Subject: Hand-driven XY video measuring gantry

Hello,

We equip inspection rooms in small circuit-board, film and stamping shops. Their flat work is too large for a toolmaker's microscope, and the batches are too small for an automatic machine. Please design us a hand-driven benchtop video measuring gantry: the operator brings a camera's crosshair over an edge and reads its position in X and Y. We would take 40 a year and can pay 9,000 dollars each, with camera but without monitor, counter and mains adapter.

The measuring range is 400 x 400 mm. The work weighs up to 5 kg, spread out, and is up to 25 mm thick. It must be lit from below or from above. One picture should show 2.5 to 4 mm of the work across, and the image must not change size when focus is slightly off. Focus must stay where it is left, even if we later fit a lens or camera 0.5 kg heavier.

Readings go to 0.001 mm. After calibration we want no more than 0.02 mm of error over the range. People use it for hours, so moving the picture in X or Y should take no more than 10 N at the hand.

It gets a bench space 1,200 mm wide and 950 mm deep, under a shelf 700 mm up, and nothing may stick out at any position. Two people carry it, so 50 kg at most. The rooms are dry and kept near 20 C.

It must work with what our customers own: 1/3 inch C-mount cameras for 12 V with BNC video, objectives with the RMS thread, a counter that takes 5 V quadrature signals from two five-pin GX12 sockets, and a 12 V, 2 A adapter with a 5.5 x 2.5 mm plug. No mains inside the machine, please.

Regards,
Purchasing, inspection equipment

**Design reasoning**

## What 0.02 mm and a human hand ask for

Half the permitted error, 0.01 mm, goes to setting the crosshair on an edge. The other half is left for guides and scales. The loads are small:

- Work and glass: 5 kg on a 6.45 kg glass, 112 N in all.
- Bridge: about 10 kg. Carriage and optics: 2.5 kg, or 3 kg with the heavier lens, so 30 N.
- Drag of guides and wipers: 20 N in Y, 15 N in X.
- A knock on the camera: 20 N sideways.

Stiffness and straightness decide the sizes, not strength.

## Choosing the layout

| Choice | Taken | Alternative | Why it loses |
|---|---|---|---|
| Frame | four milled bars, half-lapped | one plate, 600 x 650 x 38 mm | a 40 kg blank, of which the 500 x 550 mm opening wastes 28 kg; the price decides |
| | | solid granite, 100 mm thick | 117 kg against a limit of 50 |
| Y drive | one screw under the middle | one screw beside a rail | the far rail's 10 N of drag, 562 mm away, twists the bridge with 5.6 N m |
| Screw lead | 2 mm | 10 mm | 0.01 mm is 0.9 mm of hand movement at the 28 mm crank; with 10 mm it is 0.2 mm |
| Reading | sealed linear scales | counting screw turns | the screw's pitch error would enter every reading |
| Y cables | loop rolling beside the frame | chain looping out behind | the loop moves 200 mm; only 118 mm of depth is left |

## A bridge that reaches round the frame

The glass must be free for backlight, so the screw runs below it. Two legs pass outside the frame, 4 mm clear, and a tie plate joins them underneath. One size 20 profile rail a side guides the bridge, with one preloaded block each.

The most that one block carries is about 75 N. Midway between the feet this bends a side member by 75 x 600³ / (48 x 69,000 x 205,000) = 0.02 mm, before riser and rail help. That moves focus, not X or Y directly.

The beam's rear wall alone is 32 x 45 mm, I = 243,000 mm⁴. With the carriage in the middle it sags 30 x 548³ / (48 x 69,000 x 243,000) = 0.006 mm. A rail on the beam's front and another on its top hold an L-shaped carriage.

Machined parts alone will not make X square to Y: 0.05 mm over the 562 mm between rails is already 0.036 mm over the travel. So the beam pivots on its left dowel, and two opposed set screws in the right saddle turn it by up to 1.1 mrad either way. Its clamping screws stay open from above.

## Cranking without play

Both axes use a ground M14 x 2 screw, a pair of 7000 angular-contact bearings at the wheel and a floating 6000 bearing at the tail, so the screw can grow. Two bronze nuts are pushed apart by a spring: 3.5 N/mm x 8.2 mm = 29 N, more than either axis's drag, so the play stays closed. Where the floating nut's thread starts deeper, the spring gives up to 36 N.

- Torque in Y, with thread friction of 0.12: (20 + 36) N x 6.35 mm x 0.19 + 36 N x 6.35 mm x 0.09 = 0.09 N m.
- At the 28 mm crank that is 3.1 N; with bearings and seals we expect about 5 N. X needs slightly less.
- The thread locks itself. Y also has a brake: a knob screw in a floating bronze ring pinches a plain part of the shaft without bending it.
- The Y wheel hangs low, and this limits the crank. At 36 mm its handle would pass 61 − 36 − 7.5 = 17.5 mm above the bench, which can crush fingers. At 28 mm, 25.5 mm is left, which clears the 25 mm that ISO 13854 asks for a finger. The feet could still lower the machine by 11 mm, so levelling must only screw them out from the height drawn, never further in. A rule alone guards no finger, and raising only the rear feet dips the handle too: before release the front studs need sleeves that hold them further out, which the model doesn't have yet.

Rubber rings end the travel. An operator who pushes the handle with 20 N makes 20 x 28 / (6.35 x 0.19) = 460 N there, which the stops must take. The rear Y block, tipped most, pulls its two M6 screws with 460 x 39 / 10 = 1,800 N; even class 8.8 bears 11 kN each.

## Optics and a focus that stays put

An f 50 mm objective and an f 75 mm tube lens magnify 1.5 times, so a 4.8 mm wide CCD sees 3.2 mm. A 7 mm stop in the objective's rear focus makes the view telecentric: image size then hardly changes with focus. The shelf leaves room for a straight, upright tube, which needs no mirror.

The slide runs in a 60 degree dovetail against a sprung bronze gib. A module 0.5 pinion of 18 teeth drives a rack.

- Needed to hold 1.5 kg: 14.7 N x 4.5 mm = 0.07 N m.
- Wave washers behind the knobs: 2 x 30 N x 0.15 x 6.5 mm = 0.06 N m.
- Gib: 33 N from its plungers becomes about 114 N over flanks and floor; x 0.15 x 4.5 mm = 0.08 N m.

## Light under a glass that carries 5 kg

The glass is 522 x 618 x 8 mm. Even if only its front and rear edges carried it, the stress would be 0.75 x 0.00035 x 618² / 8² = 1.6 MPa, far below the 7 MPa or so that float glass bears for years. Eight screws level it, and spring plungers hold it against three pads. A bought 480 x 450 mm LED panel reaches past the range on every side, by 12 mm at the front. A ring of LEDs round the objective lights from above.

## Pieces for 40 machines a year

At this volume no mould, die or casting pattern pays. Nearly everything is cut from stock, and precision items are bought.

| Pieces | Material | Process and what it asks |
|---|---|---|
| Frame members, risers, legs, saddles, tie plate, beam, end plate, blocks, stops, carriage, focus block, lens holder | aluminium 6061-T6 | milled, anodised; related seats share one set-up |
| Handwheels, caps, stop sleeve, knobs, barrel, objective cell, aperture stop, hood | aluminium 6061-T6 | turned; fits cut in one chucking |
| Lens tube, camera adapter, lock screw | brass C360 | turned, chromed |
| Rack | brass C360 | milled, teeth with a form cutter |
| Lead nuts, bushes, lock ring, gib | phosphor bronze | turned; gib milled |
| Pinion, spacers | stainless steel 303 | turned; pinion hobbed |
| Focus slide | steel C45 | milled, blackened |
| Light tray, brackets, shelves, chain carrier, stop plate | aluminium 5052-H32 | laser-cut, bent where needed |
| Control box, lid, cable trough | steel DC01 | laser-cut, bent, powder-coated |
| Handles | acetal | turned |
| Diffuser and glass pads; stop rings; nut shim | acrylic; NBR; stainless steel 304 | cut from sheet |
| Nut springs | spring steel | coiled |
| Two circuit boards | FR4 | etched, placed |

Bought: rails, screws with machined ends, bearings, scales, chain, lenses, camera, LED panel, glass, feet, sockets and fasteners.

## Five leads across two moving axes

Rails and scale take up the beam's front, top and rear, so the X chain starts on the left leg and loops out beyond it. It carries video, camera supply, lamp and X scale. At the leg the Y scale's lead joins them, and all five roll in one sleeve along a trough beside the frame to the box at the rear. The lamps' dimmers and a resettable fuse sit in that box.

## Building it and getting back in

Lap, dowel and square the frame; add light box, feet, risers and rails. Fit saddles, legs and tie plate, then the Y screw. Slide the glass in over the frame. Add beam, carriage, X screw, focus and optics, then box and cables. Last, square the beam against a glass master and calibrate at 20 C. A notch at the rear lets fingers lift the glass, which uncovers the bearing blocks' screws.

## Check against the brief

| Target | Verdict |
|---|---|
| 400 x 400 mm | met: 400 mm between the stops on each axis |
| 5 kg, 25 mm thick | met: about 1.6 MPa in the glass; at least 29 mm under the hood, 30 mm of focus above the glass |
| Lit from below and above | above: met, the ring travels with the optics; below: not yet shown at the front, where the panel's dark rim must be narrower than 7 mm to light the top edges of 25 mm thick work, or the panel must move forward |
| 2.5 to 4 mm picture | met: 3.2 mm |
| Steady image size | to be tested |
| Focus holds with 0.5 kg more | to be tested: about 0.14 N m against 0.07 |
| Reads 0.001 mm | met: the scales step by 0.001 mm |
| 0.02 mm error | to be tested, also with the backlight warm: over 400 mm a glass scale grows 0.003 mm per kelvin |
| 10 N at the hand | to be tested: about 5 N expected |
| 1,200 x 950 x 700 mm | met: about 1,090 x 832 x 605 mm at the ends of travel, customer's plugs not included, but a 64 mm BNC plug fits in the 118 mm of depth left |
| 50 kg | met: about 41 kg, estimated |
| Camera, counter and adapter; no mains | met: C-mount, BNC, GX12 and a 5.5 x 2.5 mm socket; 13 W of the adapter's 24 W; only 12 V and 5 V come in |
| Customers' RMS objectives | partly missed: they screw in, and reach thin work once the tube is let down in its clamp, but a long one wider than 18 mm does not pass the lamp ring, so the hood and its light must come off, and the telecentric stop goes with the supplied cell. Before release, ring and hood need a bore below the tube that clears the widest of these objectives, the ring must move down to the hood's mouth, as a long barrel shades it where it sits, and a test must show that its light then reaches the work; we ask the buyer how wide they are, whether they are corrected for infinity, as those for a 160 mm tube need a correcting lens before the tube lens, and whether the image must keep its size with them too; the model has neither the wider bore nor the lowered ring yet |
| 40 a year | met: no tooling needed |
| 9,000 dollars | not costed, so parts and assembly must be priced before release; bar frame, one block a side, bought guides and no tooling serve it |

Trade-offs and open points:

- The Y scale lies 72 to 472 mm from the optical axis, so yaw enters the reading. At the far end 42 microradians use up the whole 0.02 mm. If tests show too much, the rails have 118 mm spare at the front for second blocks, with longer saddles.
- There is no rapid traverse: 400 mm takes 200 turns, about 80 s.
- X has no brake, and the screws have no bellows.
- The chain's loop takes much of the width.

design.py (build123d, millimetres) builds the pieces and their assembly, and ends with product, the parts list, where each made piece names the folder of its shop programs. Its other words: bodies: what moves as one, the first standing still; joins: how the copies of a body hold; joints: a tree, each at 0 in the pose drawn; stops: copies that meet at the end of a range; loops: pins that close a linkage; couples: gears, screws, belts and cables; cables: drawn only; order: each copy with the way it comes from, and how far; show: about six seconds of the product at work; carries: the load of its use; yearly: how many are made in a year; spec: the ratings, loads, sizes and flows of such a product; tools: tool points with their payload. Part 1 of 4:

FILE: design.py
"""Hand-driven XY video measuring gantry: a bridge over a fixed glass stage carries a focusing video microscope."""

import math
from functools import cache

from build123d import *


UP, DOWN, LEFT, RIGHT, FRONT, REAR = (0, 0, 1), (0, 0, -1), (-1, 0, 0), (1, 0, 0), (0, -1, 0), (0, 1, 0)
STANDS, HANGS = (Align.CENTER, Align.CENTER, Align.MIN), (Align.CENTER, Align.CENTER, Align.MAX)


def pm(size, about=0):
    return about - size, about + size


def grid(xs, ys, zs):
    """Every point that the given values make; a single number stands for itself."""
    xs, ys, zs = [v if isinstance(v, (tuple, list)) else [v] for v in (xs, ys, zs)]
    return [(x, y, z) for x in xs for y in ys for z in zs]


def row(pitch, count):
    return [pitch * (k - (count - 1) / 2) for k in range(count)]


def polar(radius, degrees):
    return radius * math.cos(math.radians(degrees)), radius * math.sin(math.radians(degrees))


# ---------------------------------------------------------------- threads and holes
PITCH = {2: 0.4, 3: 0.5, 4: 0.7, 5: 0.8, 6: 1, 8: 1.25, 12: 1.75, 14: 2}
CORE = {2: 1.6, 3: 2.5, 4: 3.3, 5: 4.2, 6: 5, 12: 10.2, 14: 12}
CLEAR = {2: 2.2, 3: 3.4, 4: 4.5, 5: 5.5, 6: 6.6}
SINK_D = {3: 6.2, 4: 7.8, 5: 9.5, 6: 11}
SINK = {3: 3.4, 4: 4.4, 5: 5.5, 6: 6.5}
DOWEL, DOWEL_L = 5, 20
LEAD_IN = 0.5
SLEEVE_PRESS, SLIP = 0.05, 0.04  # on the shaft's diameter; the press is twice its H7 bore's tolerance
SLOT_ROOM, SLOT_PLAY = 1, 0.04  # along and across the slot that takes the second dowel of a pair; its width is held to +-0.02

# ---------------------------------------------------------------- frame and stage
FRAME_W, FRAME_D, FRAME_H, FRAME_Z = 600, 650, 38, 100
STAGE_Z = FRAME_Z + FRAME_H
MEMBER_W, LAP_H = 50, 16  # half-lap corners
SIDE_X, CROSS_Y = (FRAME_W - MEMBER_W) / 2, (FRAME_D - MEMBER_W) / 2
OPEN_X, OPEN_Y = FRAME_W / 2 - MEMBER_W, FRAME_D / 2 - MEMBER_W
CORNER = 14  # screws and dowels from a lap's middle
SEAT_X, SEAT_Y, SEAT_H, SEAT_R = 262, 310, 30, 5  # the glass's rebate
GLASS_T, GLASS_GAP = 8, 1
GLASS_Z = STAGE_Z - GLASS_T / 2
GLASS_PAD, GLASS_PAD_X, GLASS_PLUNGER_Y = (20, 6), pm(235), pm(60)  # plungers in the rear and left walls press the glass on three pads, 30 N each way
PIN_L, PIN_NOSE, PIN_OUT, PIN_THREAD_L = 18, 2.4, 0.5, 14  # the plunger's pin stands 2.3 out when free
NOTCH_X, NOTCH_Y, NOTCH_FLOOR, NOTCH_R = (50, 110), 296, 18, 8  # room for the fingers under the glass's rear edge
REAR_FOOT_X, STUD_ROOM_D, STUD_ROOM_DEPTH = 238, 13, 13
FOOT_D, FOOT_H, FOOT_RIM, FOOT_HEX_Z, FOOT_STUD = 72, 20, 7, 28, 90
JACK_ROOM_D, JACK_ROOM_DEPTH = 8, 17  # for the glass's levelling screws
SIDE_JACKS, CROSS_JACKS = grid(-19, pm(100), 0), grid(pm(150), 0, 0)
TRAY_T, TRAY_GAP, TRAY_WALL, TRAY_TAB_X, TRAY_TAB_Y = 1.52, 2, 20, (32, 220), 290
TRAY_SCREW_X, TRAY_SCREW_Y = (-200, -70, 70, 200), 282.5
PANEL_SIZE, PANEL_Y, DIFFUSER_T = (480, 450, 12), -30, 3
PANEL_HOLES = grid(pm(230), pm(215), 0)
PANEL_CLEAR = 4.8  # in the tray, ISO 273 coarse for the bought panel's M4 holes

# ---------------------------------------------------------------- Y guides
RISER_W, RISER_H, SHOULDER_H = 38, 22, 2
RAIL_X, RAIL_Z = (FRAME_W - RISER_W) / 2, STAGE_Z + RISER_H
RISER_SCREW_Y, RISER_DOWEL_Y = row(120, 5), pm(180)
Y_RAIL = dict(length=600, w=20, h=17.5, waist=14.6, holes=row(60, 10), hole=6, sink=(9.5, 8.5), top=30, gap=4.6, block=(77.5, 50.5, 44), pattern=(36, 32), thread=(5, 6))
RAIL_STOP_L, RAIL_STOP_H, RAIL_STOP_HOLE_X = 22, 19, pm(10)
RAIL_STOP_Y = (FRAME_D - RAIL_STOP_L) / 2
STOP_PLATE_T, STOP_PLATE_Y, STOP_PLATE_H = 1.9, (298, FRAME_D / 2), 38  # at the right rear; it begins where the Y block's travel ends
STOP_PLATE_HOLE_Y, STOP_PLATE_HOLE_Z = pm(6.5), 10

# ---------------------------------------------------------------- lead screw drives, measured outward from the bearing block's face
SCREW_D, LEAD, JOURNAL = 14, 2, 10
BEARING_D, BEARING_W, BEARING_LAND, BEARING_SHOULDER = 26, 8, 15, 18
CAP_D, CAP_T, CAP_NOSE_D, CAP_L, CAP_PILOT, CAP_BORE = 46, 6, 27, 26, 1, 17
CAP_GAP = 0.2  # under the flange, so that the pilot clamps the outer rings
CAP_HOLES = [polar(18, angle) for angle in (45, 135, 225, 315)]
PAIR_DEPTH = 2 * BEARING_W + CAP_PILOT
WHEEL_AT, WHEEL_D, WHEEL_L, HUB_D, HUB_L, RIM_T, RIM_R, DISH_D = 36, 72, 30, 26, 20, 14, 4, 48
KEY, KEY_L, KEY_PROUD, KEYWAY_TO, WHEEL_STUD, WHEEL_STUD_L = 3, 10, 1.2, 6.4, 8, 10  # DIN 6885 key
CRANK_R, HANDLE_D, HANDLE_L, HANDLE_PIN, HANDLE_PIN_L = 28, 15, 42, 6, 30  # short enough to keep fingers safe between the Y handle and the bench
NUT_D, NUT_L, NUT_FLANGE_D, NUT_FLANGE_T, NUT_FLATS, NUT_HOLE_R, NUT_HOLE = 22, 12, 37, 6, 26, 15, 4.2
NUT_BLOCK_L, NUT_FLOAT, NUT_GUIDE, NUT_GUIDE_L = 40, 3.8, 4, 10  # the floating nut's thread finds its own gap, 1.8 to 3.8
SPRING_D, SPRING_WIRE, SPRING_COILS, SPRING_FREE = 20, 1.6, 3, 28
SPRING_L = NUT_BLOCK_L - 2 * NUT_L + NUT_FLOAT
TRAVEL = 400

Y_SCREW_Z, Y_WHEEL_TURN = 61, -90
Y_BLOCK_W, Y_BLOCK_L, Y_BLOCK_DROP, Y_BLOCK_NOSE, Y_BLOCK_TAIL = 50, 85, 25, 28, 17
Y_BLOCK_TOP = FRAME_Z - Y_SCREW_Z
Y_BLOCK_HOLES = grid(pm(16), (23, 41), 0)  # from the frame's front face
LOCK_Y, LOCK_GAP, LOCK_L, LOCK_COLLAR, LOCK_HEAD = 47, 0.2, 14, (12, 14), (24, 10)
LOCK_RING_D, LOCK_RING_L, LOCK_ROOM, LOCK_FLOAT, LOCK_HOLE = 26, 12, 27, 0.2, 6.1  # the ring floats, so it pinches the shaft without bending it
LOCK_LAND_D, LOCK_LAND_L, RUN_OUT_D, RUN_OUT_L = SCREW_D - SLIP, 40, 11, 3  # the Y screw is plain where the ring grips
LOCK_SEAT = LOCK_Y - LOCK_RING_L / 2
SLEEVE_D, SLEEVE_L, SLEEVE_BORE, SLEEVE_PILOT_L = 32, 65, 16, 10
SLEEVE_NOSE = Y_BLOCK_L - LOCK_SEAT - LOCK_RING_L - LOCK_FLOAT  # it shuts the lock's ring in
RING_D, RING_T = 22, 6
RING_BORE = 15
REAR_BLOCK_L, REAR_BLOCK_DROP, REAR_BLOCK_WALL, REAR_BLOCK_HOLE_X = 20, 18, 4, pm(16)

# ---------------------------------------------------------------- bridge, measured from its middle plane
BRIDGE_Y = -13
Y_FRONT = -FRAME_D / 2 + Y_BLOCK_L + SLEEVE_L + RING_T + NUT_FLANGE_T + NUT_BLOCK_L / 2 - BRIDGE_Y
Y_RANGE = (Y_FRONT, Y_FRONT + TRAVEL)
REAR_BLOCK_Y = BRIDGE_Y + Y_RANGE[1] + NUT_BLOCK_L / 2 + NUT_FLOAT + NUT_FLANGE_T + RING_T
BRIDGE_X, LEG_T, LEG_W, TIE_Z, TIE_T = 316, 12, 64, 31, 10
LEG_X, LEG_Z, SADDLE_Z = BRIDGE_X - LEG_T / 2, TIE_Z + TIE_T, RAIL_Z + Y_RAIL["top"]
LEG_H, LEG_SCREW_Y = SADDLE_Z - LEG_Z, pm(22)
SADDLE_X, SADDLE_W, SADDLE_T = 250, 76, 12
Y_NUT_BLOCK_W, Y_NUT_HOLES = 44, grid(pm(16), pm(10), 0)
SHIM_T = 0.91  # the fitter picks the gauge that brings the nuts onto the screw's axis
Y_NUT_DROP = Y_SCREW_Z - LEG_Z - SHIM_T

# The beam's section is measured from the X screw's axis.
BEAM_X, X_SCREW_Z, X_WHEEL_TURN = 286, 228, 18
BEAM_BOTTOM = SADDLE_Z + SADDLE_T - X_SCREW_Z
BEAM_FRONT, BEAM_WEB, BEAM_REAR, LIP_TOP, WEB_TOP, BEAM_TOP = -35, -23, 47, -12, 26, 19
CHANNEL, CHANNEL_FLOOR = 15, -20
X_RAIL = dict(length=506, w=15, h=10, waist=12.6, holes=row(40, 13), hole=3.5, sink=(6, 4.5), top=16, gap=4, block=(42, 26.7, 32), pattern=(20, 25), thread=(3, 4))
FRONT_RAIL_Z, TOP_RAIL_Y, X_BLOCK_X = 8, 31, pm(25)
BEAM_SCREW_X, BEAM_SCREW_Y, BEAM_HOLE, BEAM_SINK_D, BEAM_GRIP = 274, pm(29), 7.2, 12, LIP_TOP - BEAM_BOTTOM  # open from above on the finished machine
# To square X to Y, the beam swings about its left dowel: two set screws in the right saddle push against dowels that hang from it
BEAM_DOWEL_X, BEAM_DOWEL_L, SQUARING_Y, SQUARING_ROOM, SQUARING_DROP, SQUARING_L = 256, 16, pm(28), 7, 4.5, 8
END_HOLES = [(-19, -19), (-19, 19), (41, -19), (41, 12)]
END_BLOCK_T, END_PLATE_T, END_TOP, END_LIFT = 30, 12, 29, 1
END_FRONT_SCREW = (-18, BEAM_FRONT, 16)  # on the end block's front; it can take an earthing lead
BEAM_STOP_X, BEAM_STOP_SIZE, BEAM_STOP_HOLES = 261, (14, 14, 36), (-4, 10)  # they keep the blocks on the rail while the screw is out
NUT_STOP_L, NUT_STOP_W, NUT_STOP_HOLE_Y = 16, 29, pm(9)  # in the channel, where the nuts end the travel
NUT_STOP_X = {side: side * (TRAVEL / 2 + NUT_BLOCK_L / 2 + gap + NUT_FLANGE_T + RING_T + NUT_STOP_L / 2) for side, gap in ((1, 0), (-1, NUT_FLOAT))}

SCALE_L, SCALE_W, SCALE_T, SCALE_HOLE_X = 520, 24, 18, pm(252)
HEAD_L, HEAD_REACH, HEAD_HOLE_X = 60, 29, pm(20)
X_SCALE_Z = 6  # behind the beam, with its lips down and its head beneath
BRACKET_T, BRACKET_HOLES = 3.04, grid(0, pm(15), 26)  # on the left leg
Y_SCALE_X, Y_HEAD_Y = -BRIDGE_X + LEG_T + BRACKET_T + HEAD_REACH, -sum(Y_RANGE) / 2 - BRIDGE_Y

# ---------------------------------------------------------------- carriage, measured from the X screw's axis
CARRIAGE_X = 42
X_RANGE = pm(TRAVEL / 2, -CARRIAGE_X)
CARRIAGE_W, PLATE_T, APRON_T, APRON_BOTTOM = 80, 8, 10, -10
PLATE_Z, APRON_Y = BEAM_TOP + X_RAIL["top"], BEAM_WEB - X_RAIL["top"]
PLATE_TOP, APRON_FRONT = PLATE_Z + PLATE_T, APRON_Y - APRON_T
PLATE_NOSE, PLATE_TAIL, PLATE_REAR, PLATE_END, PLATE_R = 23, 27, 48, 70, 4
APRON_SCREW_X, APRON_DOWEL_X, APRON_DOWEL, APRON_DOWEL_L = pm(8), pm(16), 4, 12
X_NUT_BLOCK_W, X_NUT_DROP, X_NUT_HOLES = 28, 19, grid(pm(12), pm(7), 0)
X_HEAD_Y = BEAM_REAR + SCALE_T / 2

# ---------------------------------------------------------------- focus, measured from the carriage's top front edge
FOCUS_W, FOCUS_FRONT, FOCUS_REAR, FOCUS_BOTTOM, FOCUS_TOP, FOCUS_SHELF, FOCUS_TAPER = 46, -28, 24, -59, 39, 34, 14
FOCUS_RANGE = (-3, 30)
DOVETAIL_W, DOVETAIL_DEPTH, DOVETAIL_ANGLE, DOVETAIL_LAND = 26, 8, 60, 0.5  # the sprung gib keeps the slide on floor and flank, without play
FLANK = 1 / math.tan(math.radians(DOVETAIL_ANGLE))
DOVETAIL_FLOOR, DOVETAIL_ROOT = FOCUS_FRONT + DOVETAIL_DEPTH, DOVETAIL_W / 2
SLIDE_L, SLIDE_T, SLIDE_NECK = FOCUS_TOP - FOCUS_BOTTOM, 12.7, DOVETAIL_ROOT - DOVETAIL_DEPTH * FLANK
GIB_BACK, GIB_WALL, GIB_Y = -16, -16.5, DOVETAIL_FLOOR - DOVETAIL_DEPTH / 2
GIB_SCREW_Z, GIB_SCREW_L, DOG_D, DOG_L, DOG_SEAT = (-52, -24, 33), 8, 2.5, 2, 1.5  # their dog points carry the gib and take knocks
GIB_PLUNGER_Z, BALL_L, BALL_NOSE, BALL_OUT = (-14, 5, 24), 12, 3, 0.15  # each ball stands 0.9 out when free; together they press with 33 N
RACK_CHANNEL, RACK_FLOOR, RACK_W, RACK_L, RACK_Z, RACK_HOLE_Z, RACK_GAPS = 10, -14, 8, 70, -3, pm(30), 27
MODULE, TEETH, BACKLASH, PINION_Y, PINION_Z, PINION_W, PINION_SHAFT, PINION_END = 0.5, 18, 0.05, -11, 10, 10, 6, 39
RACK_PITCH_LINE = PINION_Y - MODULE * TEETH / 2 - DOVETAIL_FLOOR
BUSH_D, BUSH_L, BUSH_FLANGE_D, BUSH_FLANGE_T, BUSH_NOSE_D, BUSH_NOSE_L = 12, 17.8, 16, 2, 9.9, 3
BUSH_SCREW_X, BUSH_SCREW_L = pm(15), 10  # the bushes slide in and out by hand; a set screw from above holds each
WAVE_D, WAVE_BORE, WAVE_T, WAVE_H, WAVE_SHIM = 16, 10.2, 0.2, 0.8, 0.5  # behind each knob, between two shims; 1.23 high when free, it presses with 30 N
KNOB_RECESS_D, KNOB_RECESS_L = 10.5, 1.5  # for the bush's nose, which centres washer and shims
KNOB_BORE_L, PINION_THREAD_L = 13.5, 6.5  # a self-locking M3 end screw draws the knob against its washer, then the set screw locks it
KNOB_D, KNOB_L, KNOB_HUB_D, KNOB_HUB_L, KNOB_SCREW_AT, SHAFT_FLAT, SHAFT_FLAT_W = 40, 17, 18, 8, 4.8, 2.5, 6
KNOB_X = FOCUS_W / 2 + BUSH_FLANGE_T + 2 * WAVE_SHIM + WAVE_H
FOCUS_SCREW_Z, FOCUS_TOP_SCREW, FOCUS_TOP_GRIP = (-37, -23), (3, 14), 19
LIMIT_X, LIMIT_Z, LIMIT_SEAT, LIMIT_SLOT, LIMIT_DEPTH = -7.5, 29, -10, 3.2, 2.4  # travel limit
FOCUS_CLIP = (-10, FOCUS_REAR, 10)

# ---------------------------------------------------------------- microscope, in heights over the bench
HOLDER_D, HOLDER_L, HOLDER_Z, HOLDER_BACK, EAR_X, EAR_W, EAR_R, SLIT = 35, 60, 244, 18, -25, 16, 8.5, 1.5
CLAMP_X, HOLDER_HOLE_Z, CLAMP_Z, HOLDER_GRIP = -19.5, (12, 42), (15, 45), 6.5
TUBE_D, TUBE_BORE, TUBE_Z, TUBE_NECK_D, TUBE_NECK, BARREL_Z = 24, 18, 196, 21, (306, 338), 355
RMS_D, RMS_PITCH, RMS_L = 20.32, 0.706, 6  # RMS objective thread, 0.8 in x 36
TUBE_THREAD, FINE_PITCH, TUBE_THREAD_L, RELIEF = 22, 0.75, 8, 1.5
BARREL_D, BARREL_L, BARREL_BORE, BARREL_SOCKET, BARREL_SOCKET_L, BARREL_SEAT = 36, 52, 23, 28, 12, 25
ADAPTER_D, ADAPTER_WAIST, ADAPTER_FLANGE, ADAPTER_STEPS, ADAPTER_BORE = 31, 23, 30, (9, 24, 27, 31), 17
FIELD_STOP_D, FIELD_STOP_T = 10, 1  # a lip before the CCD
C_MOUNT_D, C_MOUNT_PITCH, C_MOUNT_L = 25.4, 0.794, 4  # C-mount, 1 in x 32
ADAPTER_Z = BARREL_Z + BARREL_L
CAMERA_Z, CAMERA_W, CAMERA_H, VIDEO_AT, POWER_AT, VIDEO_PLUG_L, POWER_PLUG_L = ADAPTER_Z + ADAPTER_STEPS[-1], 36, 48, (-10, -10), (6, 6), 64, 20
CELL_D, CELL_L, CELL_NOSE_D, CELL_NOSE_L, CELL_STOP, OBJECTIVE_Z = 22, 8, 16, 5, 11.5, 186
OBJECTIVE, TUBE_LENS = (12.5, 27.05, 88.28, 3.6), (25, 38.55, 156.09, 7.8)  # diameter, radii of crown and flint, thickness
APERTURE_D, APERTURE_T, APERTURE_Z, APERTURE_TUBE, APERTURE_BORE = 7, 0.5, 238, 15, 10.5  # in the objective's rear focus, so the image's light misses the tube's wall
HOOD_D, HOOD_L, HOOD_Z, HOOD_BORE, HOOD_DEPTH, HOOD_SCREW_Z = 40, 37, 170, 36, 16, 31
LAMP_D, LAMP_BORE, BOARD_T, LAMP_HOLE_X, LAMP_LEAD_ANGLE, LAMP_LEAD_D, LAMP_CABLE = 35, 18, 1.6, pm(14.5), 120, 3.2, 2.5
LAMP_LEAD = polar(15, LAMP_LEAD_ANGLE)
TIES = {"Tube tie": ("Lens tube-1", TUBE_D - SLIP, 217), "Barrel tie": ("Barrel-1", BARREL_D, 380)}  # relief for the lamp's lead
OPTIC_Y = BRIDGE_Y + APRON_FRONT + DOVETAIL_FLOOR - SLIDE_T - HOLDER_BACK
FOCUS_Z = X_SCREW_Z + PLATE_TOP

# ---------------------------------------------------------------- cable chain for X, rolling harness for Y
LINK, LINK_H, LINK_W, LINK_WALL, LINK_PIN, LINK_PLAY = 30, 17, 26, 1.6, 5, 0.25
LINK_BEND, LINK_BACK = 30, 0.3  # degrees that a link can bend inward, and its play the other way
LOOP_BEND, ARCH_BEND = 29.5, 0.2  # as the links lie in the loop, and in an upper run that arches
CHAIN_FOOT, CHAIN_FLOOR, CHAIN_END_L, CHAIN_HOLES = 10, 3, 27, (14, 22)
TONGUE_L, TONGUE_TOP, TIE_W = 7, -2, 2.5  # the leads are tied to a tongue on each end bracket
LEADS, LANES = (3.5, 3, LAMP_CABLE, 4, 4), (2, -3, -7.5, 7.2)  # video, camera supply, lamp, X scale, Y scale: diameters, and places across the chain
CARRIER_T, CARRIER_X, CARRIER_FRONT, CARRIER_DROP, CARRIER_SCREW_X = 2.28, (-256, 34), -6, 13, -23  # the upper run lies on it, clear of the beam; it ends short of the link that swings
CHAIN_Y, CHAIN_START, CHAIN_TILT, LINKS, CARRIED = 0, (-370, 177), 10, 27, 9  # the fixed pin, its bracket's tilt, and how many links lie on the carrier
CHAIN_END = (CARRIAGE_X + 7, FOCUS_Z + CARRIER_T + CHAIN_FOOT)
SHELF_T, SHELF_W, SHELF_DROP, SHELF_HOLE_Y, SHELF_HOLE_DROP = 3.04, 28, 28, pm(7), 21  # the shelves on the left leg
# All five leads roll along Y as one sleeved loop, 420 long, between a clip on the leg and one in the trough at half travel
LOOP_X, LOOP_TOP, LOOP_FOOT_Y, LOOP_LANDS_Y, LOOP_R, RETURN_R, SLEEVING_D = -352, (-6, 138), 64, 160, 55, 17, 10
TROUGH_T, TROUGH_X, TROUGH_Y, TROUGH_FLOOR, TROUGH_WALL = 1.9, (-369, -FRAME_W / 2), (30, FRAME_D / 2), 16, 14  # it keeps the loop off the bench
HANGER_Y, HANGER_TOP, HANGER_HOLES = 293, 135, grid(-FRAME_W / 2, CROSS_Y, (108, 128))  # behind the leg's travel
FRAME_CLIP, SMALL_BUNDLE, BUNDLE = (-SIDE_X, FRAME_D / 2, FRAME_Z + 8), 6.6, 9.2  # three and five leads, which stretch their clips
P_CLIP_T, P_CLIP_TAB = 1.2, 8

# ---------------------------------------------------------------- control box on the rear member, from its top front edge
BOX_AT, BOX_W, BOX_D, BOX_H, BOX_T = (-130, FRAME_D / 2, 132), 180, 60, 48, 1.52
BOX_SCREWS, BOX_LEAD_HOLE, BOX_LEAD_D, ACCESS_D = grid(pm(75), 0, -18), (25, 0, -20), 8, 8
SOCKET_Z, DC_X, BNC_X, SCALE_SOCKET_X, SOCKET_HOLE = -30, -50, -20, (15, 48), 12.2
SWITCH_AT, SWITCH_HOLE, GROMMET_AT, GROMMET_HOLE = (-55, 30, 0), 15, (-BOX_W / 2, 22, -18), 16
LID_FLANGE, LID_GAP, LID_SCREW_Y, LID_SCREW_Z, CLINCH_HOLE = 17, 0.5, (15, 45), -38, 4.2
DIMMER_SIZE, DIMMER_AT, POT_X, POT_Y, POT_H, POT_HOLE, DIMMER_HOLES = (104, 40), (22, 25), pm(22), 5, 10, 7.3, grid(pm(47), -13, 0)
DIMMER_Z = -BOX_T - POT_H - BOARD_T
PLUG_X, PLUG_Y = dict(supply=-33, camera=-11, backlight=11, lamp=33), -14


# ================================================================ features that the pieces share
def facing(points, face):
    """A place at each point, its z along the outward normal of the face."""
    return [Location(Plane(point, x_dir=UP if face[0] else RIGHT, z_dir=face)) for point in points]


def slab(x, y, z, mode=Mode.ADD):
    with Locations((sum(x) / 2, sum(y) / 2, sum(z) / 2)):
        Box(abs(x[1] - x[0]), abs(y[1] - y[0]), abs(z[1] - z[0]), mode=mode)


def drilled(points, face, d, depth, point=False):
    with Locations(*facing(points, face)):
        Cylinder(d / 2, depth, align=HANGS, mode=Mode.SUBTRACT)
        if point:
            with Locations((0, 0, -depth)):
                Cone(0, d / 2, 0.3 * d, align=HANGS, mode=Mode.SUBTRACT)


def tapped(points, face, m, depth, blind=True):
    drilled(points, face, m, depth)
    if blind:
        drilled(points, face, CORE[m], depth + 2 * PITCH[m], point=True)


def dowel_holes(points, face, depth, d=DOWEL):
    drilled(points, face, d, depth + 1, point=True)


def dowel_pair(hole, slot, face, depth, d=DOWEL):
    """A round hole, and a slot that points at it and holds its own dowel sideways only."""
    dowel_holes([hole], face, depth, d)
    with BuildSketch(Plane(slot, x_dir=Vector(slot) - Vector(hole), z_dir=face)) as shape:
        SlotOverall(d + SLOT_ROOM, d + SLOT_PLAY)
    extrude(shape.sketch, amount=-depth - 1, mode=Mode.SUBTRACT)
    chamfer(edges(Select.LAST).group_by(Axis(slot, face))[-1], LEAD_IN)


def counterbored(points, face, m, thickness, sink=None):
    drilled(points, face, CLEAR[m], thickness)
    drilled(points, face, SINK_D[m], sink or SINK[m])


def bored(point, face, d, depth):
    """A seat with its lead-in."""
    drilled([point], face, d, depth)
    with Locations(*facing([point], face)):
        Cone(d / 2, d / 2 + LEAD_IN, LEAD_IN, align=HANGS, mode=Mode.SUBTRACT)


def hex_socket(top, across, depth):
    with BuildSketch(Plane.XY.offset(top)) as key:
        RegularPolygon(across / 2, 6, major_radius=False)
    extrude(key.sketch, amount=-depth, mode=Mode.SUBTRACT)


def hexagon(bottom, across, height):
    with BuildSketch(Plane.XY.offset(bottom)) as flats:
        RegularPolygon(across / 2, 6, major_radius=False)
    extrude(flats.sketch, amount=height)


def outline(corners, plane=Plane.XY):
    """A sketch through corners (u, v) or (u, v, fillet radius)."""
    with BuildSketch(plane) as sketch:
        with BuildLine():
            Polyline(*[corner[:2] for corner in corners], close=True)
        make_face()
        for u, v, radius in (corner for corner in corners if len(corner) > 2):
            fillet(sketch.vertices().sort_by_distance((u, v, 0))[0], radius)
    return sketch.sketch


def turned(outside, inside=()):
    """The half section of a round piece. Both sides run up z as (diameter, z), or (diameter, z, R) at the end of an arc."""
    inside = inside or [(0, outside[0][1]), (0, outside[-1][1])]
    path = [*outside, *inside[::-1], outside[0]]
    with BuildSketch(Plane.XZ) as section:
        with BuildLine():
            for a, b in zip(path, path[1:]):
                if len(b) > 2:
                    RadiusArc((a[0] / 2, a[1]), (b[0] / 2, b[1]), -b[2])
                elif a[:2] != b[:2]:
                    Line((a[0] / 2, a[1]), (b[0] / 2, b[1]))
        make_face()
    return section.sketch


def land(d, low, high, below=LEAD_IN, above=LEAD_IN):
    """A diameter between two heights, with a chamfer at either end; a bore's chamfers are negative."""
    return [*([(d - 2 * below, low)] if below else []), (d, low + abs(below)), (d, high - abs(above)), *([(d - 2 * above, high)] if above else [])]


def folded(plane, t, length, reach, angle=90):
    """A flange bent up at the plane's y axis, inside radius t: the flat ends at x = 0 and lies from z = 0 to t."""
    with BuildSketch(Plane(plane.origin, x_dir=plane.x_dir, z_dir=-plane.y_dir)) as section:
        with Locations((0, 2 * t)):
            Circle(2 * t)
            Circle(t, mode=Mode.SUBTRACT)
            Polygon((0, 0), *[polar(4 * t, a - 90) for a in (0, angle / 2, angle)], align=None, mode=Mode.INTERSECT)
        with Locations(Pos(0, 2 * t) * Rot(0, 0, angle - 90) * Pos(t, 0)):
            Rectangle(t, reach - 2 * t, align=Align.MIN)
    extrude(section.sketch, amount=length / 2, both=True)


# ================================================================ frame
def lap_holes(z, kind):
    """The corner screws (kind 1) or dowels (kind -1) of a side member, whose +x is outward."""
    return [(s * CORNER, end * (CROSS_Y - s * kind * CORNER), z) for end in (-1, 1) for s in (-1, 1)]


def cross_lap_holes(out, kind):
    return [(side * (SIDE_X + s * CORNER), -out * s * kind * CORNER, 0) for side in (-1, 1) for s in (-1, 1)]


# A side member's pairs of dowels: round hole, slot, their face, and how far the pins reach in.
LAP_DOWELS = [(*lap_holes(LAP_H, -1)[k:k + 2], DOWN, 7) for k in (0, 2)]
RISER_DOWELS = (*grid(RAIL_X - SIDE_X, RISER_DOWEL_Y, FRAME_H), UP, 10)


@cache
def make_side_member():
    half, riser_x = MEMBER_W / 2, RAIL_X - SIDE_X
    with BuildPart() as member:
        slab(pm(half), pm(FRAME_D / 2), (0, FRAME_H))
        for end in (-1, 1):
            slab(pm(half), (end * OPEN_Y, end * FRAME_D / 2), (0, LAP_H), Mode.SUBTRACT)
        with BuildSketch(Plane.XY.offset(SEAT_H)):
            with Locations((-SIDE_X, 0)):
                RectangleRounded(2 * SEAT_X, 2 * SEAT_Y, SEAT_R)
        extrude(amount=FRAME_H, mode=Mode.SUBTRACT)
        tapped(lap_holes(LAP_H, 1), DOWN, 6, 11)
        drilled(grid(0, pm(CROSS_Y), LAP_H), DOWN, STUD_ROOM_D, STUD_ROOM_DEPTH, point=True)
        tapped(SIDE_JACKS, DOWN, 5, SEAT_H, blind=False)
        drilled(SIDE_JACKS, DOWN, JACK_ROOM_D, JACK_ROOM_DEPTH)
        tapped(grid(riser_x, RISER_SCREW_Y, FRAME_H), UP, 6, 12)
        for pair in (*LAP_DOWELS, RISER_DOWELS):
            dowel_pair(*pair)
    return member.part


@cache
def make_left_member():
    plungers, wall = grid(MEMBER_W / 2, GLASS_PLUNGER_Y, GLASS_Z - FRAME_Z), FRAME_W / 2 - SEAT_X
    _, hanger_y, hanger_z = HANGER_HOLES[1]
    with BuildPart() as member:
        add(make_side_member())
        tapped(grid(-Y_SCALE_X - SIDE_X, SCALE_HOLE_X, 0), DOWN, 4, 10)
        tapped(plungers, RIGHT, 5, wall, blind=False)
        drilled(plungers, RIGHT, CLEAR[5], wall - PIN_THREAD_L)
        tapped([(MEMBER_W / 2, -hanger_y, hanger_z - FRAME_Z)], RIGHT, 4, 10)
    return member.part


def cross_member(out):
    """What the front (out -1) and rear (out 1) members share."""
    half = MEMBER_W / 2
    with BuildPart() as member:
        slab(pm(FRAME_W / 2), pm(half), (0, LAP_H))
        slab(pm(OPEN_X), pm(half), (0, FRAME_H))
        slab(pm(OPEN_X), (out * (SEAT_Y - CROSS_Y), -out * half), (SEAT_H, FRAME_H), Mode.SUBTRACT)
        drilled(cross_lap_holes(out, 1), DOWN, CLEAR[6], LAP_H)
        drilled(cross_lap_holes(out, -1), DOWN, DOWEL, LAP_H)
        tapped(CROSS_JACKS, DOWN, 5, SEAT_H, blind=False)
        drilled(CROSS_JACKS, DOWN, JACK_ROOM_D, JACK_ROOM_DEPTH)
        tapped(grid(TRAY_SCREW_X, out * (TRAY_SCREW_Y - CROSS_Y), 0), DOWN, 4, 9)
    return member.part


FRONT_BLOCK_SCREWS = [(x, y - MEMBER_W / 2, SEAT_H) for x, y, _ in Y_BLOCK_HOLES]
REAR_BLOCK_SCREWS = grid(REAR_BLOCK_HOLE_X, REAR_BLOCK_Y + REAR_BLOCK_L / 2 - CROSS_Y, SEAT_H)


@cache
def make_front_member():
    with BuildPart() as member:
        add(cross_member(-1))
        tapped(grid(pm(SIDE_X), 0, 0), DOWN, 12, LAP_H, blind=False)
        counterbored(FRONT_BLOCK_SCREWS, UP, 6, SEAT_H)
    return member.part


@cache
def make_rear_member():
    on_face = lambda point, origin=(0, 0, 0): (point[0] + origin[0], MEMBER_W / 2, point[2] + origin[2] - FRAME_Z)
    with BuildPart() as member:
        add(cross_member(1))
        tapped(grid(pm(REAR_FOOT_X), 0, 0), DOWN, 12, SEAT_H, blind=False)
        counterbored(REAR_BLOCK_SCREWS, UP, 6, SEAT_H)
        tapped([on_face(FRAME_CLIP), *[on_face(point, BOX_AT) for point in BOX_SCREWS]], REAR, 4, 10)
        drilled([on_face(BOX_LEAD_HOLE, BOX_AT)], REAR, BOX_LEAD_D + 4.5, MEMBER_W)  # the backlight's lead
        tapped(grid(GLASS_PAD_X, MEMBER_W / 2, GLASS_Z - FRAME_Z), REAR, 5, FRAME_D / 2 - SEAT_Y, blind=False)
        tapped([(-FRAME_W / 2, 0, HANGER_HOLES[0][2] - FRAME_Z)], LEFT, 4, 10)
        left, right, front = *NOTCH_X, NOTCH_Y - CROSS_Y
        extrude(outline([(left, front, NOTCH_R), (right, front, NOTCH_R), (right, MEMBER_W), (left, MEMBER_W)], Plane.XY.offset(NOTCH_FLOOR)), amount=FRAME_H, mode=Mode.SUBTRACT)
    return member.part


@cache
def make_glass_pad():
    with BuildPart() as pad:
        Box(*GLASS_PAD, GLASS_GAP, align=STANDS)
    return pad.part


@cache
def make_riser():
    with BuildPart() as riser:
        slab(pm(RISER_W / 2), pm(FRAME_D / 2), (0, RISER_H))
        slab((Y_RAIL["w"] / 2, RISER_W / 2), pm(Y_RAIL["length"] / 2), (RISER_H, RISER_H + SHOULDER_H))  # the rail's datum
        counterbored(grid(0, RISER_SCREW_Y, RISER_H), UP, 6, RISER_H)
        drilled(grid(0, RISER_DOWEL_Y, RISER_H), UP, DOWEL, RISER_H)
        tapped(grid(0, Y_RAIL["holes"], RISER_H) + grid(RAIL_STOP_HOLE_X, pm(RAIL_STOP_Y), RISER_H), UP, 5, 14)
        tapped(grid(RISER_W / 2, [RAIL_STOP_Y + y for y in STOP_PLATE_HOLE_Y], RISER_H - STOP_PLATE_HOLE_Z), RIGHT, 3, 7)
    return riser.part


@cache
def make_rail_stop():
    with BuildPart() as stop:
        Box(RISER_W, RAIL_STOP_L, RAIL_STOP_H, align=STANDS)
        counterbored(grid(RAIL_STOP_HOLE_X, 0, RAIL_STOP_H), UP, 5, RAIL_STOP_H)
        tapped(grid(RISER_W / 2, STOP_PLATE_HOLE_Y, STOP_PLATE_HOLE_Z), RIGHT, 3, 7)
    return stop.part


STOP_PLATE_HOLES = grid([RAIL_STOP_Y + y for y in STOP_PLATE_HOLE_Y], pm(STOP_PLATE_HOLE_Z), STOP_PLATE_T)


@cache
def make_stop_plate():
    with BuildPart() as plate:
        slab(STOP_PLATE_Y, pm(STOP_PLATE_H / 2), (0, STOP_PLATE_T))
        drilled(STOP_PLATE_HOLES, UP, CLEAR[3], STOP_PLATE_T)
    return plate.part


TRAY_X, TRAY_Y = OPEN_X - TRAY_GAP - 2 * TRAY_T, OPEN_Y - TRAY_GAP
TRAY_END = [(TRAY_TAB_X[1], TRAY_Y), (TRAY_TAB_X[1], TRAY_TAB_Y), (TRAY_TAB_X[0], TRAY_TAB_Y), (TRAY_TAB_X[0], TRAY_Y)]
TRAY_HOLES = {CLEAR[4]: grid(TRAY_SCREW_X, pm(TRAY_SCREW_Y), 0), PANEL_CLEAR: [(x, y + PANEL_Y, 0) for x, y, _ in PANEL_HOLES]}


def tray_floor(half):
    rear = [(half, TRAY_Y), *TRAY_END, *[(-x, y) for x, y in TRAY_END[::-1]], (-half, TRAY_Y)]
    return rear + [(-x, -y) for x, y in rear]


@cache
def make_light_tray():
    with BuildPart() as tray:
        extrude(outline(tray_floor(TRAY_X)), amount=TRAY_T)
        for side in (-1, 1):
            folded(Plane((side * TRAY_X, 0, 0), x_dir=(side, 0, 0), z_dir=UP), TRAY_T, 2 * TRAY_Y, TRAY_WALL)
        for d, holes in TRAY_HOLES.items():
            drilled(holes, DOWN, d, TRAY_T)
    return tray.part


@cache
def make_diffuser():
    with BuildPart() as sheet:
        Box(*PANEL_SIZE[:2], DIFFUSER_T, align=STANDS)
        drilled(PANEL_HOLES, DOWN, CLEAR[5], DIFFUSER_T)  # wide, as the acrylic grows when warm
    return sheet.part


# ================================================================ lead screw drives
@cache
def make_front_block():
    with BuildPart() as block:
        slab(pm(Y_BLOCK_W / 2), (0, Y_BLOCK_L), pm(Y_BLOCK_TAIL))
        slab(pm(Y_BLOCK_W / 2), (0, MEMBER_W), (0, Y_BLOCK_TOP))
        slab(pm(Y_BLOCK_W / 2), (0, Y_BLOCK_NOSE), (-Y_BLOCK_DROP, 0))
        drilled([(0, 0, 0)], FRONT, BEARING_SHOULDER, Y_BLOCK_L)
        bored((0, 0, 0), FRONT, BEARING_D, PAIR_DEPTH)
        bored((0, Y_BLOCK_L, 0), REAR, LOCK_ROOM, Y_BLOCK_L - LOCK_SEAT)
        tapped([(x, 0, z) for x, z in CAP_HOLES], FRONT, 4, 9)
        tapped([(x, y, Y_BLOCK_TOP) for x, y, _ in Y_BLOCK_HOLES], UP, 6, 15)
        drilled([(0, LOCK_Y, -Y_BLOCK_TAIL)], DOWN, LOCK_HOLE, Y_BLOCK_TAIL)
    return block.part


@cache
def make_rear_block():
    with BuildPart() as block:
        slab(pm(Y_BLOCK_W / 2), (0, REAR_BLOCK_L), (-REAR_BLOCK_DROP, Y_BLOCK_TOP))
        drilled([(0, 0, 0)], FRONT, SLEEVE_BORE, REAR_BLOCK_L)
        bored((0, REAR_BLOCK_L, 0), REAR, BEARING_D, REAR_BLOCK_L - REAR_BLOCK_WALL)
        tapped(grid(REAR_BLOCK_HOLE_X, REAR_BLOCK_L / 2, Y_BLOCK_TOP), UP, 6, 15)
    return block.part


SLEEVE_OUT = [*land(LOCK_ROOM + SLEEVE_PRESS - 2 * LEAD_IN, -SLEEVE_NOSE, -SLEEVE_PILOT_L, above=0), *land(LOCK_ROOM + SLEEVE_PRESS, -SLEEVE_PILOT_L, 0, above=0), *land(SLEEVE_D, 0, SLEEVE_L, above=1)]
SLEEVE_IN = land(SLEEVE_BORE, -SLEEVE_NOSE, SLEEVE_L, 0, 0)


@cache
def make_stop_sleeve():
    with BuildPart() as sleeve:
        revolve(turned(SLEEVE_OUT, SLEEVE_IN), Axis.Z)
    return sleeve.part


@cache
def make_stop_ring():
    with BuildPart() as ring:
        Cylinder(RING_D / 2, RING_T, align=STANDS)
        Hole(RING_BORE / 2)
    return ring.part


LOCK_RING_OUT, LOCK_RING_IN = land(LOCK_RING_D, *pm(LOCK_RING_L / 2)), land(SCREW_D, *pm(LOCK_RING_L / 2), -LEAD_IN, -LEAD_IN)


@cache
def make_lock_ring():
    with BuildPart() as ring:
        revolve(turned(LOCK_RING_OUT, LOCK_RING_IN), Axis.Z)
        tapped([(LOCK_RING_D / 2, 0, 0)], RIGHT, 6, LOCK_RING_D / 2, blind=False)
    return ring.part


LOCK_NECK = LOCK_L + LOCK_COLLAR[1]
LOCK_OUT = [*land(6, 0, LOCK_L - 2.5, 0.8, 0), *land(4.6, LOCK_L - 2.5, LOCK_L, 0, 0), *land(LOCK_COLLAR[0], LOCK_L, LOCK_NECK, above=0), *land(LOCK_HEAD[0], LOCK_NECK, LOCK_NECK + LOCK_HEAD[1], 1, 1.5)]


@cache
def make_lock_screw():
    with BuildPart() as screw:
        revolve(turned(LOCK_OUT), Axis.Z)
    return screw.part


CAP_OUT = [*land(BEARING_D - SLIP, -CAP_PILOT, CAP_GAP, 0.3, 0), *land(CAP_D, CAP_GAP, CAP_T), *land(CAP_NOSE_D, CAP_T, CAP_L, 0, 1)]
CAP_IN = [(CAP_BORE + 4, -CAP_PILOT), (CAP_BORE + 4, 0), (CAP_BORE, 2), *land(CAP_BORE, 2, CAP_L, 0, -LEAD_IN)]


@cache
def make_bearing_cap():
    with BuildPart() as cap:
        revolve(turned(CAP_OUT, CAP_IN), Axis.Z)
        drilled([(x, y, CAP_T) for x, y in CAP_HOLES], UP, CLEAR[4], CAP_T)
    return cap.part


SPACER_OUT = land(BEARING_LAND, 0, WHEEL_AT + CAP_PILOT, 0.3, 0.3)
SPACER_IN = land(JOURNAL + 0.2, 0, WHEEL_AT + CAP_PILOT, 0, 0)


@cache
def make_spacer():
    with BuildPart() as spacer:
        revolve(turned(SPACER_OUT, SPACER_IN), Axis.Z)
    return spacer.part


RIM_Z = WHEEL_L - RIM_T
WHEEL_OUT = [*land(HUB_D, 0, HUB_L / 2, above=0), (DISH_D, RIM_Z), (WHEEL_D - 2 * RIM_R, RIM_Z), (WHEEL_D, RIM_Z + RIM_R, RIM_R), (WHEEL_D, WHEEL_L - RIM_R), (WHEEL_D - 2 * RIM_R, WHEEL_L, RIM_R)]
WHEEL_IN = [*land(JOURNAL, 0, HUB_L, -LEAD_IN, 0), (HUB_D, HUB_L), (DISH_D - 8, HUB_L + 3), (DISH_D, WHEEL_L)]


@cache
def make_handwheel():
    with BuildPart() as wheel:
        revolve(turned(WHEEL_OUT, WHEEL_IN), Axis.Z)
        slab((0, KEYWAY_TO), pm(KEY / 2), (0, HUB_L), Mode.SUBTRACT)
        tapped([(CRANK_R, 0, WHEEL_L)], UP, 5, WHEEL_L, blind=False)
    return wheel.part


HANDLE_OUT = [(HANDLE_D - 3, 0), (HANDLE_D - 2, 1), (HANDLE_D, HANDLE_L - 12), (HANDLE_D, HANDLE_L - 1.5), (HANDLE_D - 3, HANDLE_L, 1.5)]
HANDLE_IN = [*land(HANDLE_PIN + 0.1, 0, HANDLE_PIN_L - 0.3, 0, 0), *land(10.5, HANDLE_PIN_L - 0.3, HANDLE_L, 0, 0)]


@cache
def make_handle():
    with BuildPart() as handle:
        revolve(turned(HANDLE_OUT, HANDLE_IN), Axis.Z)
    return handle.part


NUT_OUT = [*land(NUT_D - SLIP, -NUT_L, 0, above=0), *land(NUT_FLANGE_D, 0, NUT_FLANGE_T, 0.3, 0.3)]
NUT_IN = land(SCREW_D, -NUT_L, NUT_FLANGE_T, 0, 0)


@cache
def make_lead_nut():
    with BuildPart() as nut:
        revolve(turned(NUT_OUT, NUT_IN), Axis.Z)
        slab(pm(NUT_FLANGE_D), pm(NUT_FLATS / 2), pm(NUT_L), Mode.INTERSECT)
        drilled(grid(pm(NUT_HOLE_R), 0, NUT_FLANGE_T), UP, NUT_HOLE, NUT_FLANGE_T)
    return nut.part


@cache
def make_nut_spring():
    # The room that the coils take; they press with 29 N
    with BuildPart() as spring:
        Cylinder(SPRING_D / 2, SPRING_L, align=STANDS)
        Hole(SPRING_D / 2 - SPRING_WIRE)
    return spring.part


def nut_seats(fixed, floating):
    """The bore for a pair of nuts: one is screwed to the face "fixed", the other slides on two shoulder screws."""
    for face in (fixed, floating):
        x, y, _ = Vector(face) * (NUT_BLOCK_L / 2)
        bored((x, y, 0), face, NUT_D, NUT_BLOCK_L)
        tapped(grid(x, y, pm(NUT_HOLE_R)), face, 4 if face == fixed else 3, 8)


@cache
def make_y_nut_block():
    with BuildPart() as block:
        Box(Y_NUT_BLOCK_W, NUT_BLOCK_L, 2 * Y_NUT_DROP)
        nut_seats(FRONT, REAR)
        tapped([(x, y, -Y_NUT_DROP) for x, y, _ in Y_NUT_HOLES], DOWN, 5, 14)
    return block.part


@cache
def make_nut_shim():
    with BuildPart() as shim:
        Box(Y_NUT_BLOCK_W, NUT_BLOCK_L, SHIM_T, align=STANDS)
        drilled(Y_NUT_HOLES, DOWN, CLEAR[5], SHIM_T)
    return shim.part


@cache
def make_x_nut_block():
    with BuildPart() as block:
        slab(pm(NUT_BLOCK_L / 2), pm(X_NUT_BLOCK_W / 2), (-X_NUT_DROP, PLATE_Z))
        nut_seats(RIGHT, LEFT)
        tapped([(x, y, PLATE_Z) for x, y, _ in X_NUT_HOLES], UP, 4, 10)
    return block.part


# ================================================================ bridge
@cache
def make_tie_plate():
    with BuildPart() as plate:
        Box(2 * BRIDGE_X, LEG_W, TIE_T, align=STANDS)
        counterbored(grid(pm(LEG_X), LEG_SCREW_Y, 0) + Y_NUT_HOLES, DOWN, 5, TIE_T)
        drilled(grid(pm(LEG_X), 0, 0), DOWN, DOWEL, TIE_T)
    return plate.part


@cache
def make_right_leg():
    with BuildPart() as leg:
        Box(LEG_T, LEG_W, LEG_H, align=STANDS)
        for z, face in ((0, DOWN), (LEG_H, UP)):
            tapped(grid(0, LEG_SCREW_Y, z), face, 5, 14)
            dowel_holes([(0, 0, z)], face, DOWEL_L / 2)
    return leg.part


# The chain's end brackets: the pin is the origin, and the tail points along x.
FIXED_END_AT, MOVING_END_AT = Pos(CHAIN_START[0], CHAIN_Y, CHAIN_START[1]) * Rot(0, -CHAIN_TILT, 0), Pos(CHAIN_END[0], CHAIN_Y, CHAIN_END[1])
LEG_CLIP, TROUGH_CLIP = [(LOOP_X + BUNDLE / 2 + P_CLIP_TAB, y, z) for y, z in (LOOP_TOP, (LOOP_FOOT_Y, TROUGH_FLOOR))]


def foot_holes(bracket_at):
    return [tuple((bracket_at * Pos(x, 0, -CHAIN_FOOT)).position) for x in CHAIN_HOLES]


# Each shelf: its tilt, the holes in its top, their size, and how far it reaches past the first of them.
SHELVES = {"Chain shelf": (CHAIN_TILT, foot_holes(FIXED_END_AT), CLEAR[3], 10), "Harness shelf": (0, [LEG_CLIP], CLEAR[4], 18)}
# A shelf's own frame lies on the leg where the shelf's top would meet it: x runs up the leg, z out from it.
SHELF_AT = {name: Location(Plane((-BRIDGE_X, y, z - (BRIDGE_X + x) * math.tan(math.radians(tilt))), x_dir=UP, z_dir=LEFT)) for name, (tilt, [(x, y, z), *_], _, _) in SHELVES.items()}
SHELF_HOLES = grid(-SHELF_HOLE_DROP, SHELF_HOLE_Y, 0)


@cache
def make_left_leg():
    shelves = [(at * Pos(*hole)).position for at in SHELF_AT.values() for hole in SHELF_HOLES]
    outer = [(y - BRIDGE_Y, z - LEG_Z) for _, y, z in shelves] + [(y, z) for _, y, z in BRACKET_HOLES]
    with BuildPart() as leg:
        add(make_right_leg())
        tapped([(-LEG_T / 2, y, z) for y, z in outer], LEFT, 4, LEG_T, blind=False)
    return leg.part


def block_holes(rail, turn=False):
    along, across = rail["pattern"]
    return grid(pm(across / 2), pm(along / 2), 0) if turn else grid(pm(along / 2), pm(across / 2), 0)


def saddle_screws(side):
    """To the Y block, then to the leg."""
    return [(x, y, SADDLE_T) for x, y, _ in block_holes(Y_RAIL, True)], grid(side * (LEG_X - RAIL_X), LEG_SCREW_Y, SADDLE_T)

def saddle(side):
    with BuildPart() as plate:
        slab((side * (SADDLE_X - RAIL_X), side * (BRIDGE_X - RAIL_X)), pm(SADDLE_W / 2), (0, SADDLE_T))
        counterbored(sum(saddle_screws(side), []), UP, 5, SADDLE_T)
        drilled([(side * (LEG_X - RAIL_X), 0, SADDLE_T)], UP, DOWEL, SADDLE_T)
        tapped(grid(side * (BEAM_SCREW_X - RAIL_X), BEAM_SCREW_Y, SADDLE_T), UP, 6, SADDLE_T, blind=False)
    return plate.part


@cache
def make_right_saddle():
    with BuildPart() as plate:
        add(saddle(1))
        drilled(grid(BEAM_DOWEL_X - RAIL_X, SQUARING_Y, SADDLE_T), UP, SQUARING_ROOM, SADDLE_T)
        for face in (FRONT, REAR):
            tapped([(BEAM_DOWEL_X - RAIL_X, face[1] * SADDLE_W / 2, SADDLE_T - SQUARING_DROP)], face, 4, SADDLE_W / 2 - SQUARING_Y[1], blind=False)
    return plate.part


@cache
def make_left_saddle():
    with BuildPart() as plate:
        add(saddle(-1))
        drilled([(RAIL_X - BEAM_DOWEL_X, 0, SADDLE_T)], UP, DOWEL, SADDLE_T)
    return plate.part


BEAM_SECTION = [(BEAM_FRONT, BEAM_BOTTOM), (BEAM_REAR, BEAM_BOTTOM), (BEAM_REAR, BEAM_TOP), (CHANNEL, BEAM_TOP), (CHANNEL, CHANNEL_FLOOR), (-CHANNEL, CHANNEL_FLOOR),
                (-CHANNEL, WEB_TOP), (BEAM_WEB, WEB_TOP), (BEAM_WEB, LIP_TOP), (BEAM_FRONT, LIP_TOP)]
BEAM_STOP_SCREWS = [(side * BEAM_STOP_X, BEAM_WEB, FRONT_RAIL_Z + side * z) for side in (-1, 1) for z in BEAM_STOP_HOLES]
NUT_STOP_SCREWS = grid(list(NUT_STOP_X.values()), NUT_STOP_HOLE_Y, BEAM_BOTTOM)
BEAM_SCREWS, SQUARING_DOWELS = grid(pm(BEAM_SCREW_X), BEAM_SCREW_Y, BEAM_BOTTOM + BEAM_GRIP), grid(BEAM_DOWEL_X, SQUARING_Y, BEAM_BOTTOM)


@cache
def make_beam():
    with BuildPart() as beam:
        extrude(outline(BEAM_SECTION, Plane.YZ), amount=BEAM_X, both=True)
        tapped(grid(X_RAIL["holes"], TOP_RAIL_Y, BEAM_TOP), UP, 3, 8)
        tapped(grid(X_RAIL["holes"], BEAM_WEB, FRONT_RAIL_Z) + BEAM_STOP_SCREWS, FRONT, 3, -BEAM_WEB - CHANNEL, blind=False)
        tapped(grid(SCALE_HOLE_X, BEAM_REAR, X_SCALE_Z), REAR, 4, 10)
        drilled(BEAM_SCREWS, UP, BEAM_HOLE, BEAM_GRIP)
        drilled(grid(pm(BEAM_SCREW_X), BEAM_SCREW_Y[1], BEAM_TOP), UP, BEAM_SINK_D, BEAM_TOP - BEAM_BOTTOM - BEAM_GRIP)
        drilled([(-BEAM_DOWEL_X, 0, CHANNEL_FLOOR)], UP, DOWEL, CHANNEL_FLOOR - BEAM_BOTTOM)
        dowel_holes(SQUARING_DOWELS, DOWN, BEAM_DOWEL_L / 2)
        drilled(NUT_STOP_SCREWS, DOWN, CLEAR[5], CHANNEL_FLOOR - BEAM_BOTTOM)
        for face in (LEFT, RIGHT):
            tapped([(face[0] * BEAM_X, y, z) for y, z in END_HOLES], face, 4, 11)
    return beam.part


END_GRIP = (21, 7)  # of the screws through the end block and the end plate


@cache
def make_end_block():
    with BuildPart() as block:
        slab((-END_BLOCK_T, 0), (BEAM_FRONT, BEAM_REAR), (BEAM_BOTTOM + END_LIFT, END_TOP))
        drilled([(0, 0, 0)], RIGHT, BEARING_SHOULDER, END_BLOCK_T)
        bored((0, 0, 0), RIGHT, BEARING_D, PAIR_DEPTH)
        tapped([(0, y, z) for y, z in CAP_HOLES], RIGHT, 4, 9)
        tapped([END_FRONT_SCREW], FRONT, 4, 9)
        counterbored([(0, y, z) for y, z in END_HOLES], RIGHT, 4, END_BLOCK_T, END_BLOCK_T - END_GRIP[0])
    return block.part


@cache
def make_end_plate():
    with BuildPart() as plate:
        slab((0, END_PLATE_T), (BEAM_FRONT, BEAM_REAR), (BEAM_BOTTOM + END_LIFT, END_TOP))
        bored((0, 0, 0), LEFT, BEARING_D, END_PLATE_T)
        counterbored([(0, y, z) for y, z in END_HOLES], LEFT, 4, END_PLATE_T, END_PLATE_T - END_GRIP[1])
    return plate.part


@cache
def make_beam_stop():
    length, depth, height = BEAM_STOP_SIZE
    with BuildPart() as stop:
        slab(pm(length / 2), (-depth, 0), pm(height / 2))
        counterbored(grid(0, -depth, BEAM_STOP_HOLES), FRONT, 3, depth, 4)
    return stop.part


@cache
def make_nut_stop():
    with BuildPart() as stop:
        slab(pm(NUT_STOP_L / 2), pm(NUT_STOP_W / 2), (CHANNEL_FLOOR, BEAM_TOP))
        drilled([(NUT_STOP_L / 2, 0, 0)], RIGHT, SLEEVE_BORE, NUT_STOP_L)
        tapped(grid(0, NUT_STOP_HOLE_Y, CHANNEL_FLOOR), DOWN, 5, 8)
    return stop.part


HEAD_Z = FRAME_Z - SCALE_T / 2 - LEG_Z
BRACKET_OUTLINE = [(24, 18, 3), (24, HEAD_Z + 9, 3), (Y_HEAD_Y - 28, HEAD_Z + 9, 3), (Y_HEAD_Y - 28, HEAD_Z - 11, 3), (-24, HEAD_Z - 11, 3), (-24, 18, 3)]
BRACKET_SLOT = 8


@cache
def make_head_bracket():
    with BuildPart() as bracket:
        with BuildSketch():
            add(outline(BRACKET_OUTLINE))
            with Locations(*[(y, z) for _, y, z in BRACKET_HOLES]):
                SlotOverall(BRACKET_SLOT, CLEAR[4], rotation=90, mode=Mode.SUBTRACT)
            with Locations(*[(Y_HEAD_Y + y, HEAD_Z) for y in HEAD_HOLE_X]):
                Circle(CLEAR[4] / 2, mode=Mode.SUBTRACT)
        extrude(amount=BRACKET_T)
    return bracket.part


def shelf_sizes(name):
    """A shelf's angle of bend, where the bend begins, its flange's plane and length, and the holes in that plane with their size."""
    tilt, holes, d, past = SHELVES[name]
    root = -2 * SHELF_T * (1 + math.sin(math.radians(tilt))) / math.cos(math.radians(tilt))
    flange = Plane(Pos(root, 0, 2 * SHELF_T) * Rot(0, -90 - tilt, 0) * Pos(0, 0, -2 * SHELF_T))
    holes = [tuple(Plane(SHELF_AT[name] * flange.location).to_local_coords(Vector(hole))) for hole in holes]
    return 90 + tilt, root, flange, holes[0][0] + past, holes, d


def shelf(name):
    angle, root, flange, length, holes, d = shelf_sizes(name)
    with BuildPart() as bracket:
        slab((-SHELF_DROP, root), pm(SHELF_W / 2), (0, SHELF_T))
        folded(Plane((root, 0, 0), x_dir=RIGHT, z_dir=UP), SHELF_T, SHELF_W, 2 * SHELF_T + length, angle)
        drilled(SHELF_HOLES, DOWN, CLEAR[4], SHELF_T)
        with Locations(flange), Locations(*holes):
            Cylinder(d / 2, SHELF_T, align=STANDS, mode=Mode.SUBTRACT)
    return bracket.part


@cache
def make_chain_shelf():
    return shelf("Chain shelf")


@cache
def make_harness_shelf():
    return shelf("Harness shelf")


TROUGH_Z, TROUGH_FLAT = TROUGH_FLOOR - TROUGH_T, (TROUGH_X[0] + 2 * TROUGH_T, TROUGH_X[1] - 2 * TROUGH_T)


@cache
def make_cable_trough():
    with BuildPart() as trough:
        slab(TROUGH_FLAT, TROUGH_Y, (0, TROUGH_T))
        for x, face in zip(TROUGH_FLAT, (LEFT, RIGHT)):
            folded(Plane((x, sum(TROUGH_Y) / 2, 0), x_dir=face, z_dir=UP), TROUGH_T, TROUGH_Y[1] - TROUGH_Y[0], TROUGH_WALL)
        slab((TROUGH_X[1] - TROUGH_T, TROUGH_X[1]), (HANGER_Y, TROUGH_Y[1]), (TROUGH_WALL, HANGER_TOP - TROUGH_Z))
        drilled([(x, y, z - TROUGH_Z) for x, y, z in HANGER_HOLES], RIGHT, CLEAR[4], TROUGH_T)
        drilled([(*TROUGH_CLIP[:2], 0)], DOWN, CLEAR[4], TROUGH_T)
    return trough.part


# ================================================================ carriage and focus
PLATE_SIDE = [(PLATE_NOSE, APRON_FRONT), (PLATE_NOSE, APRON_Y, PLATE_R), (CARRIAGE_W / 2, APRON_Y), (CARRIAGE_W / 2, PLATE_REAR), (PLATE_TAIL, PLATE_REAR, PLATE_R), (PLATE_TAIL, PLATE_END)]
PLATE_OUTLINE = PLATE_SIDE + [(-x, *rest) for x, *rest in PLATE_SIDE[::-1]]
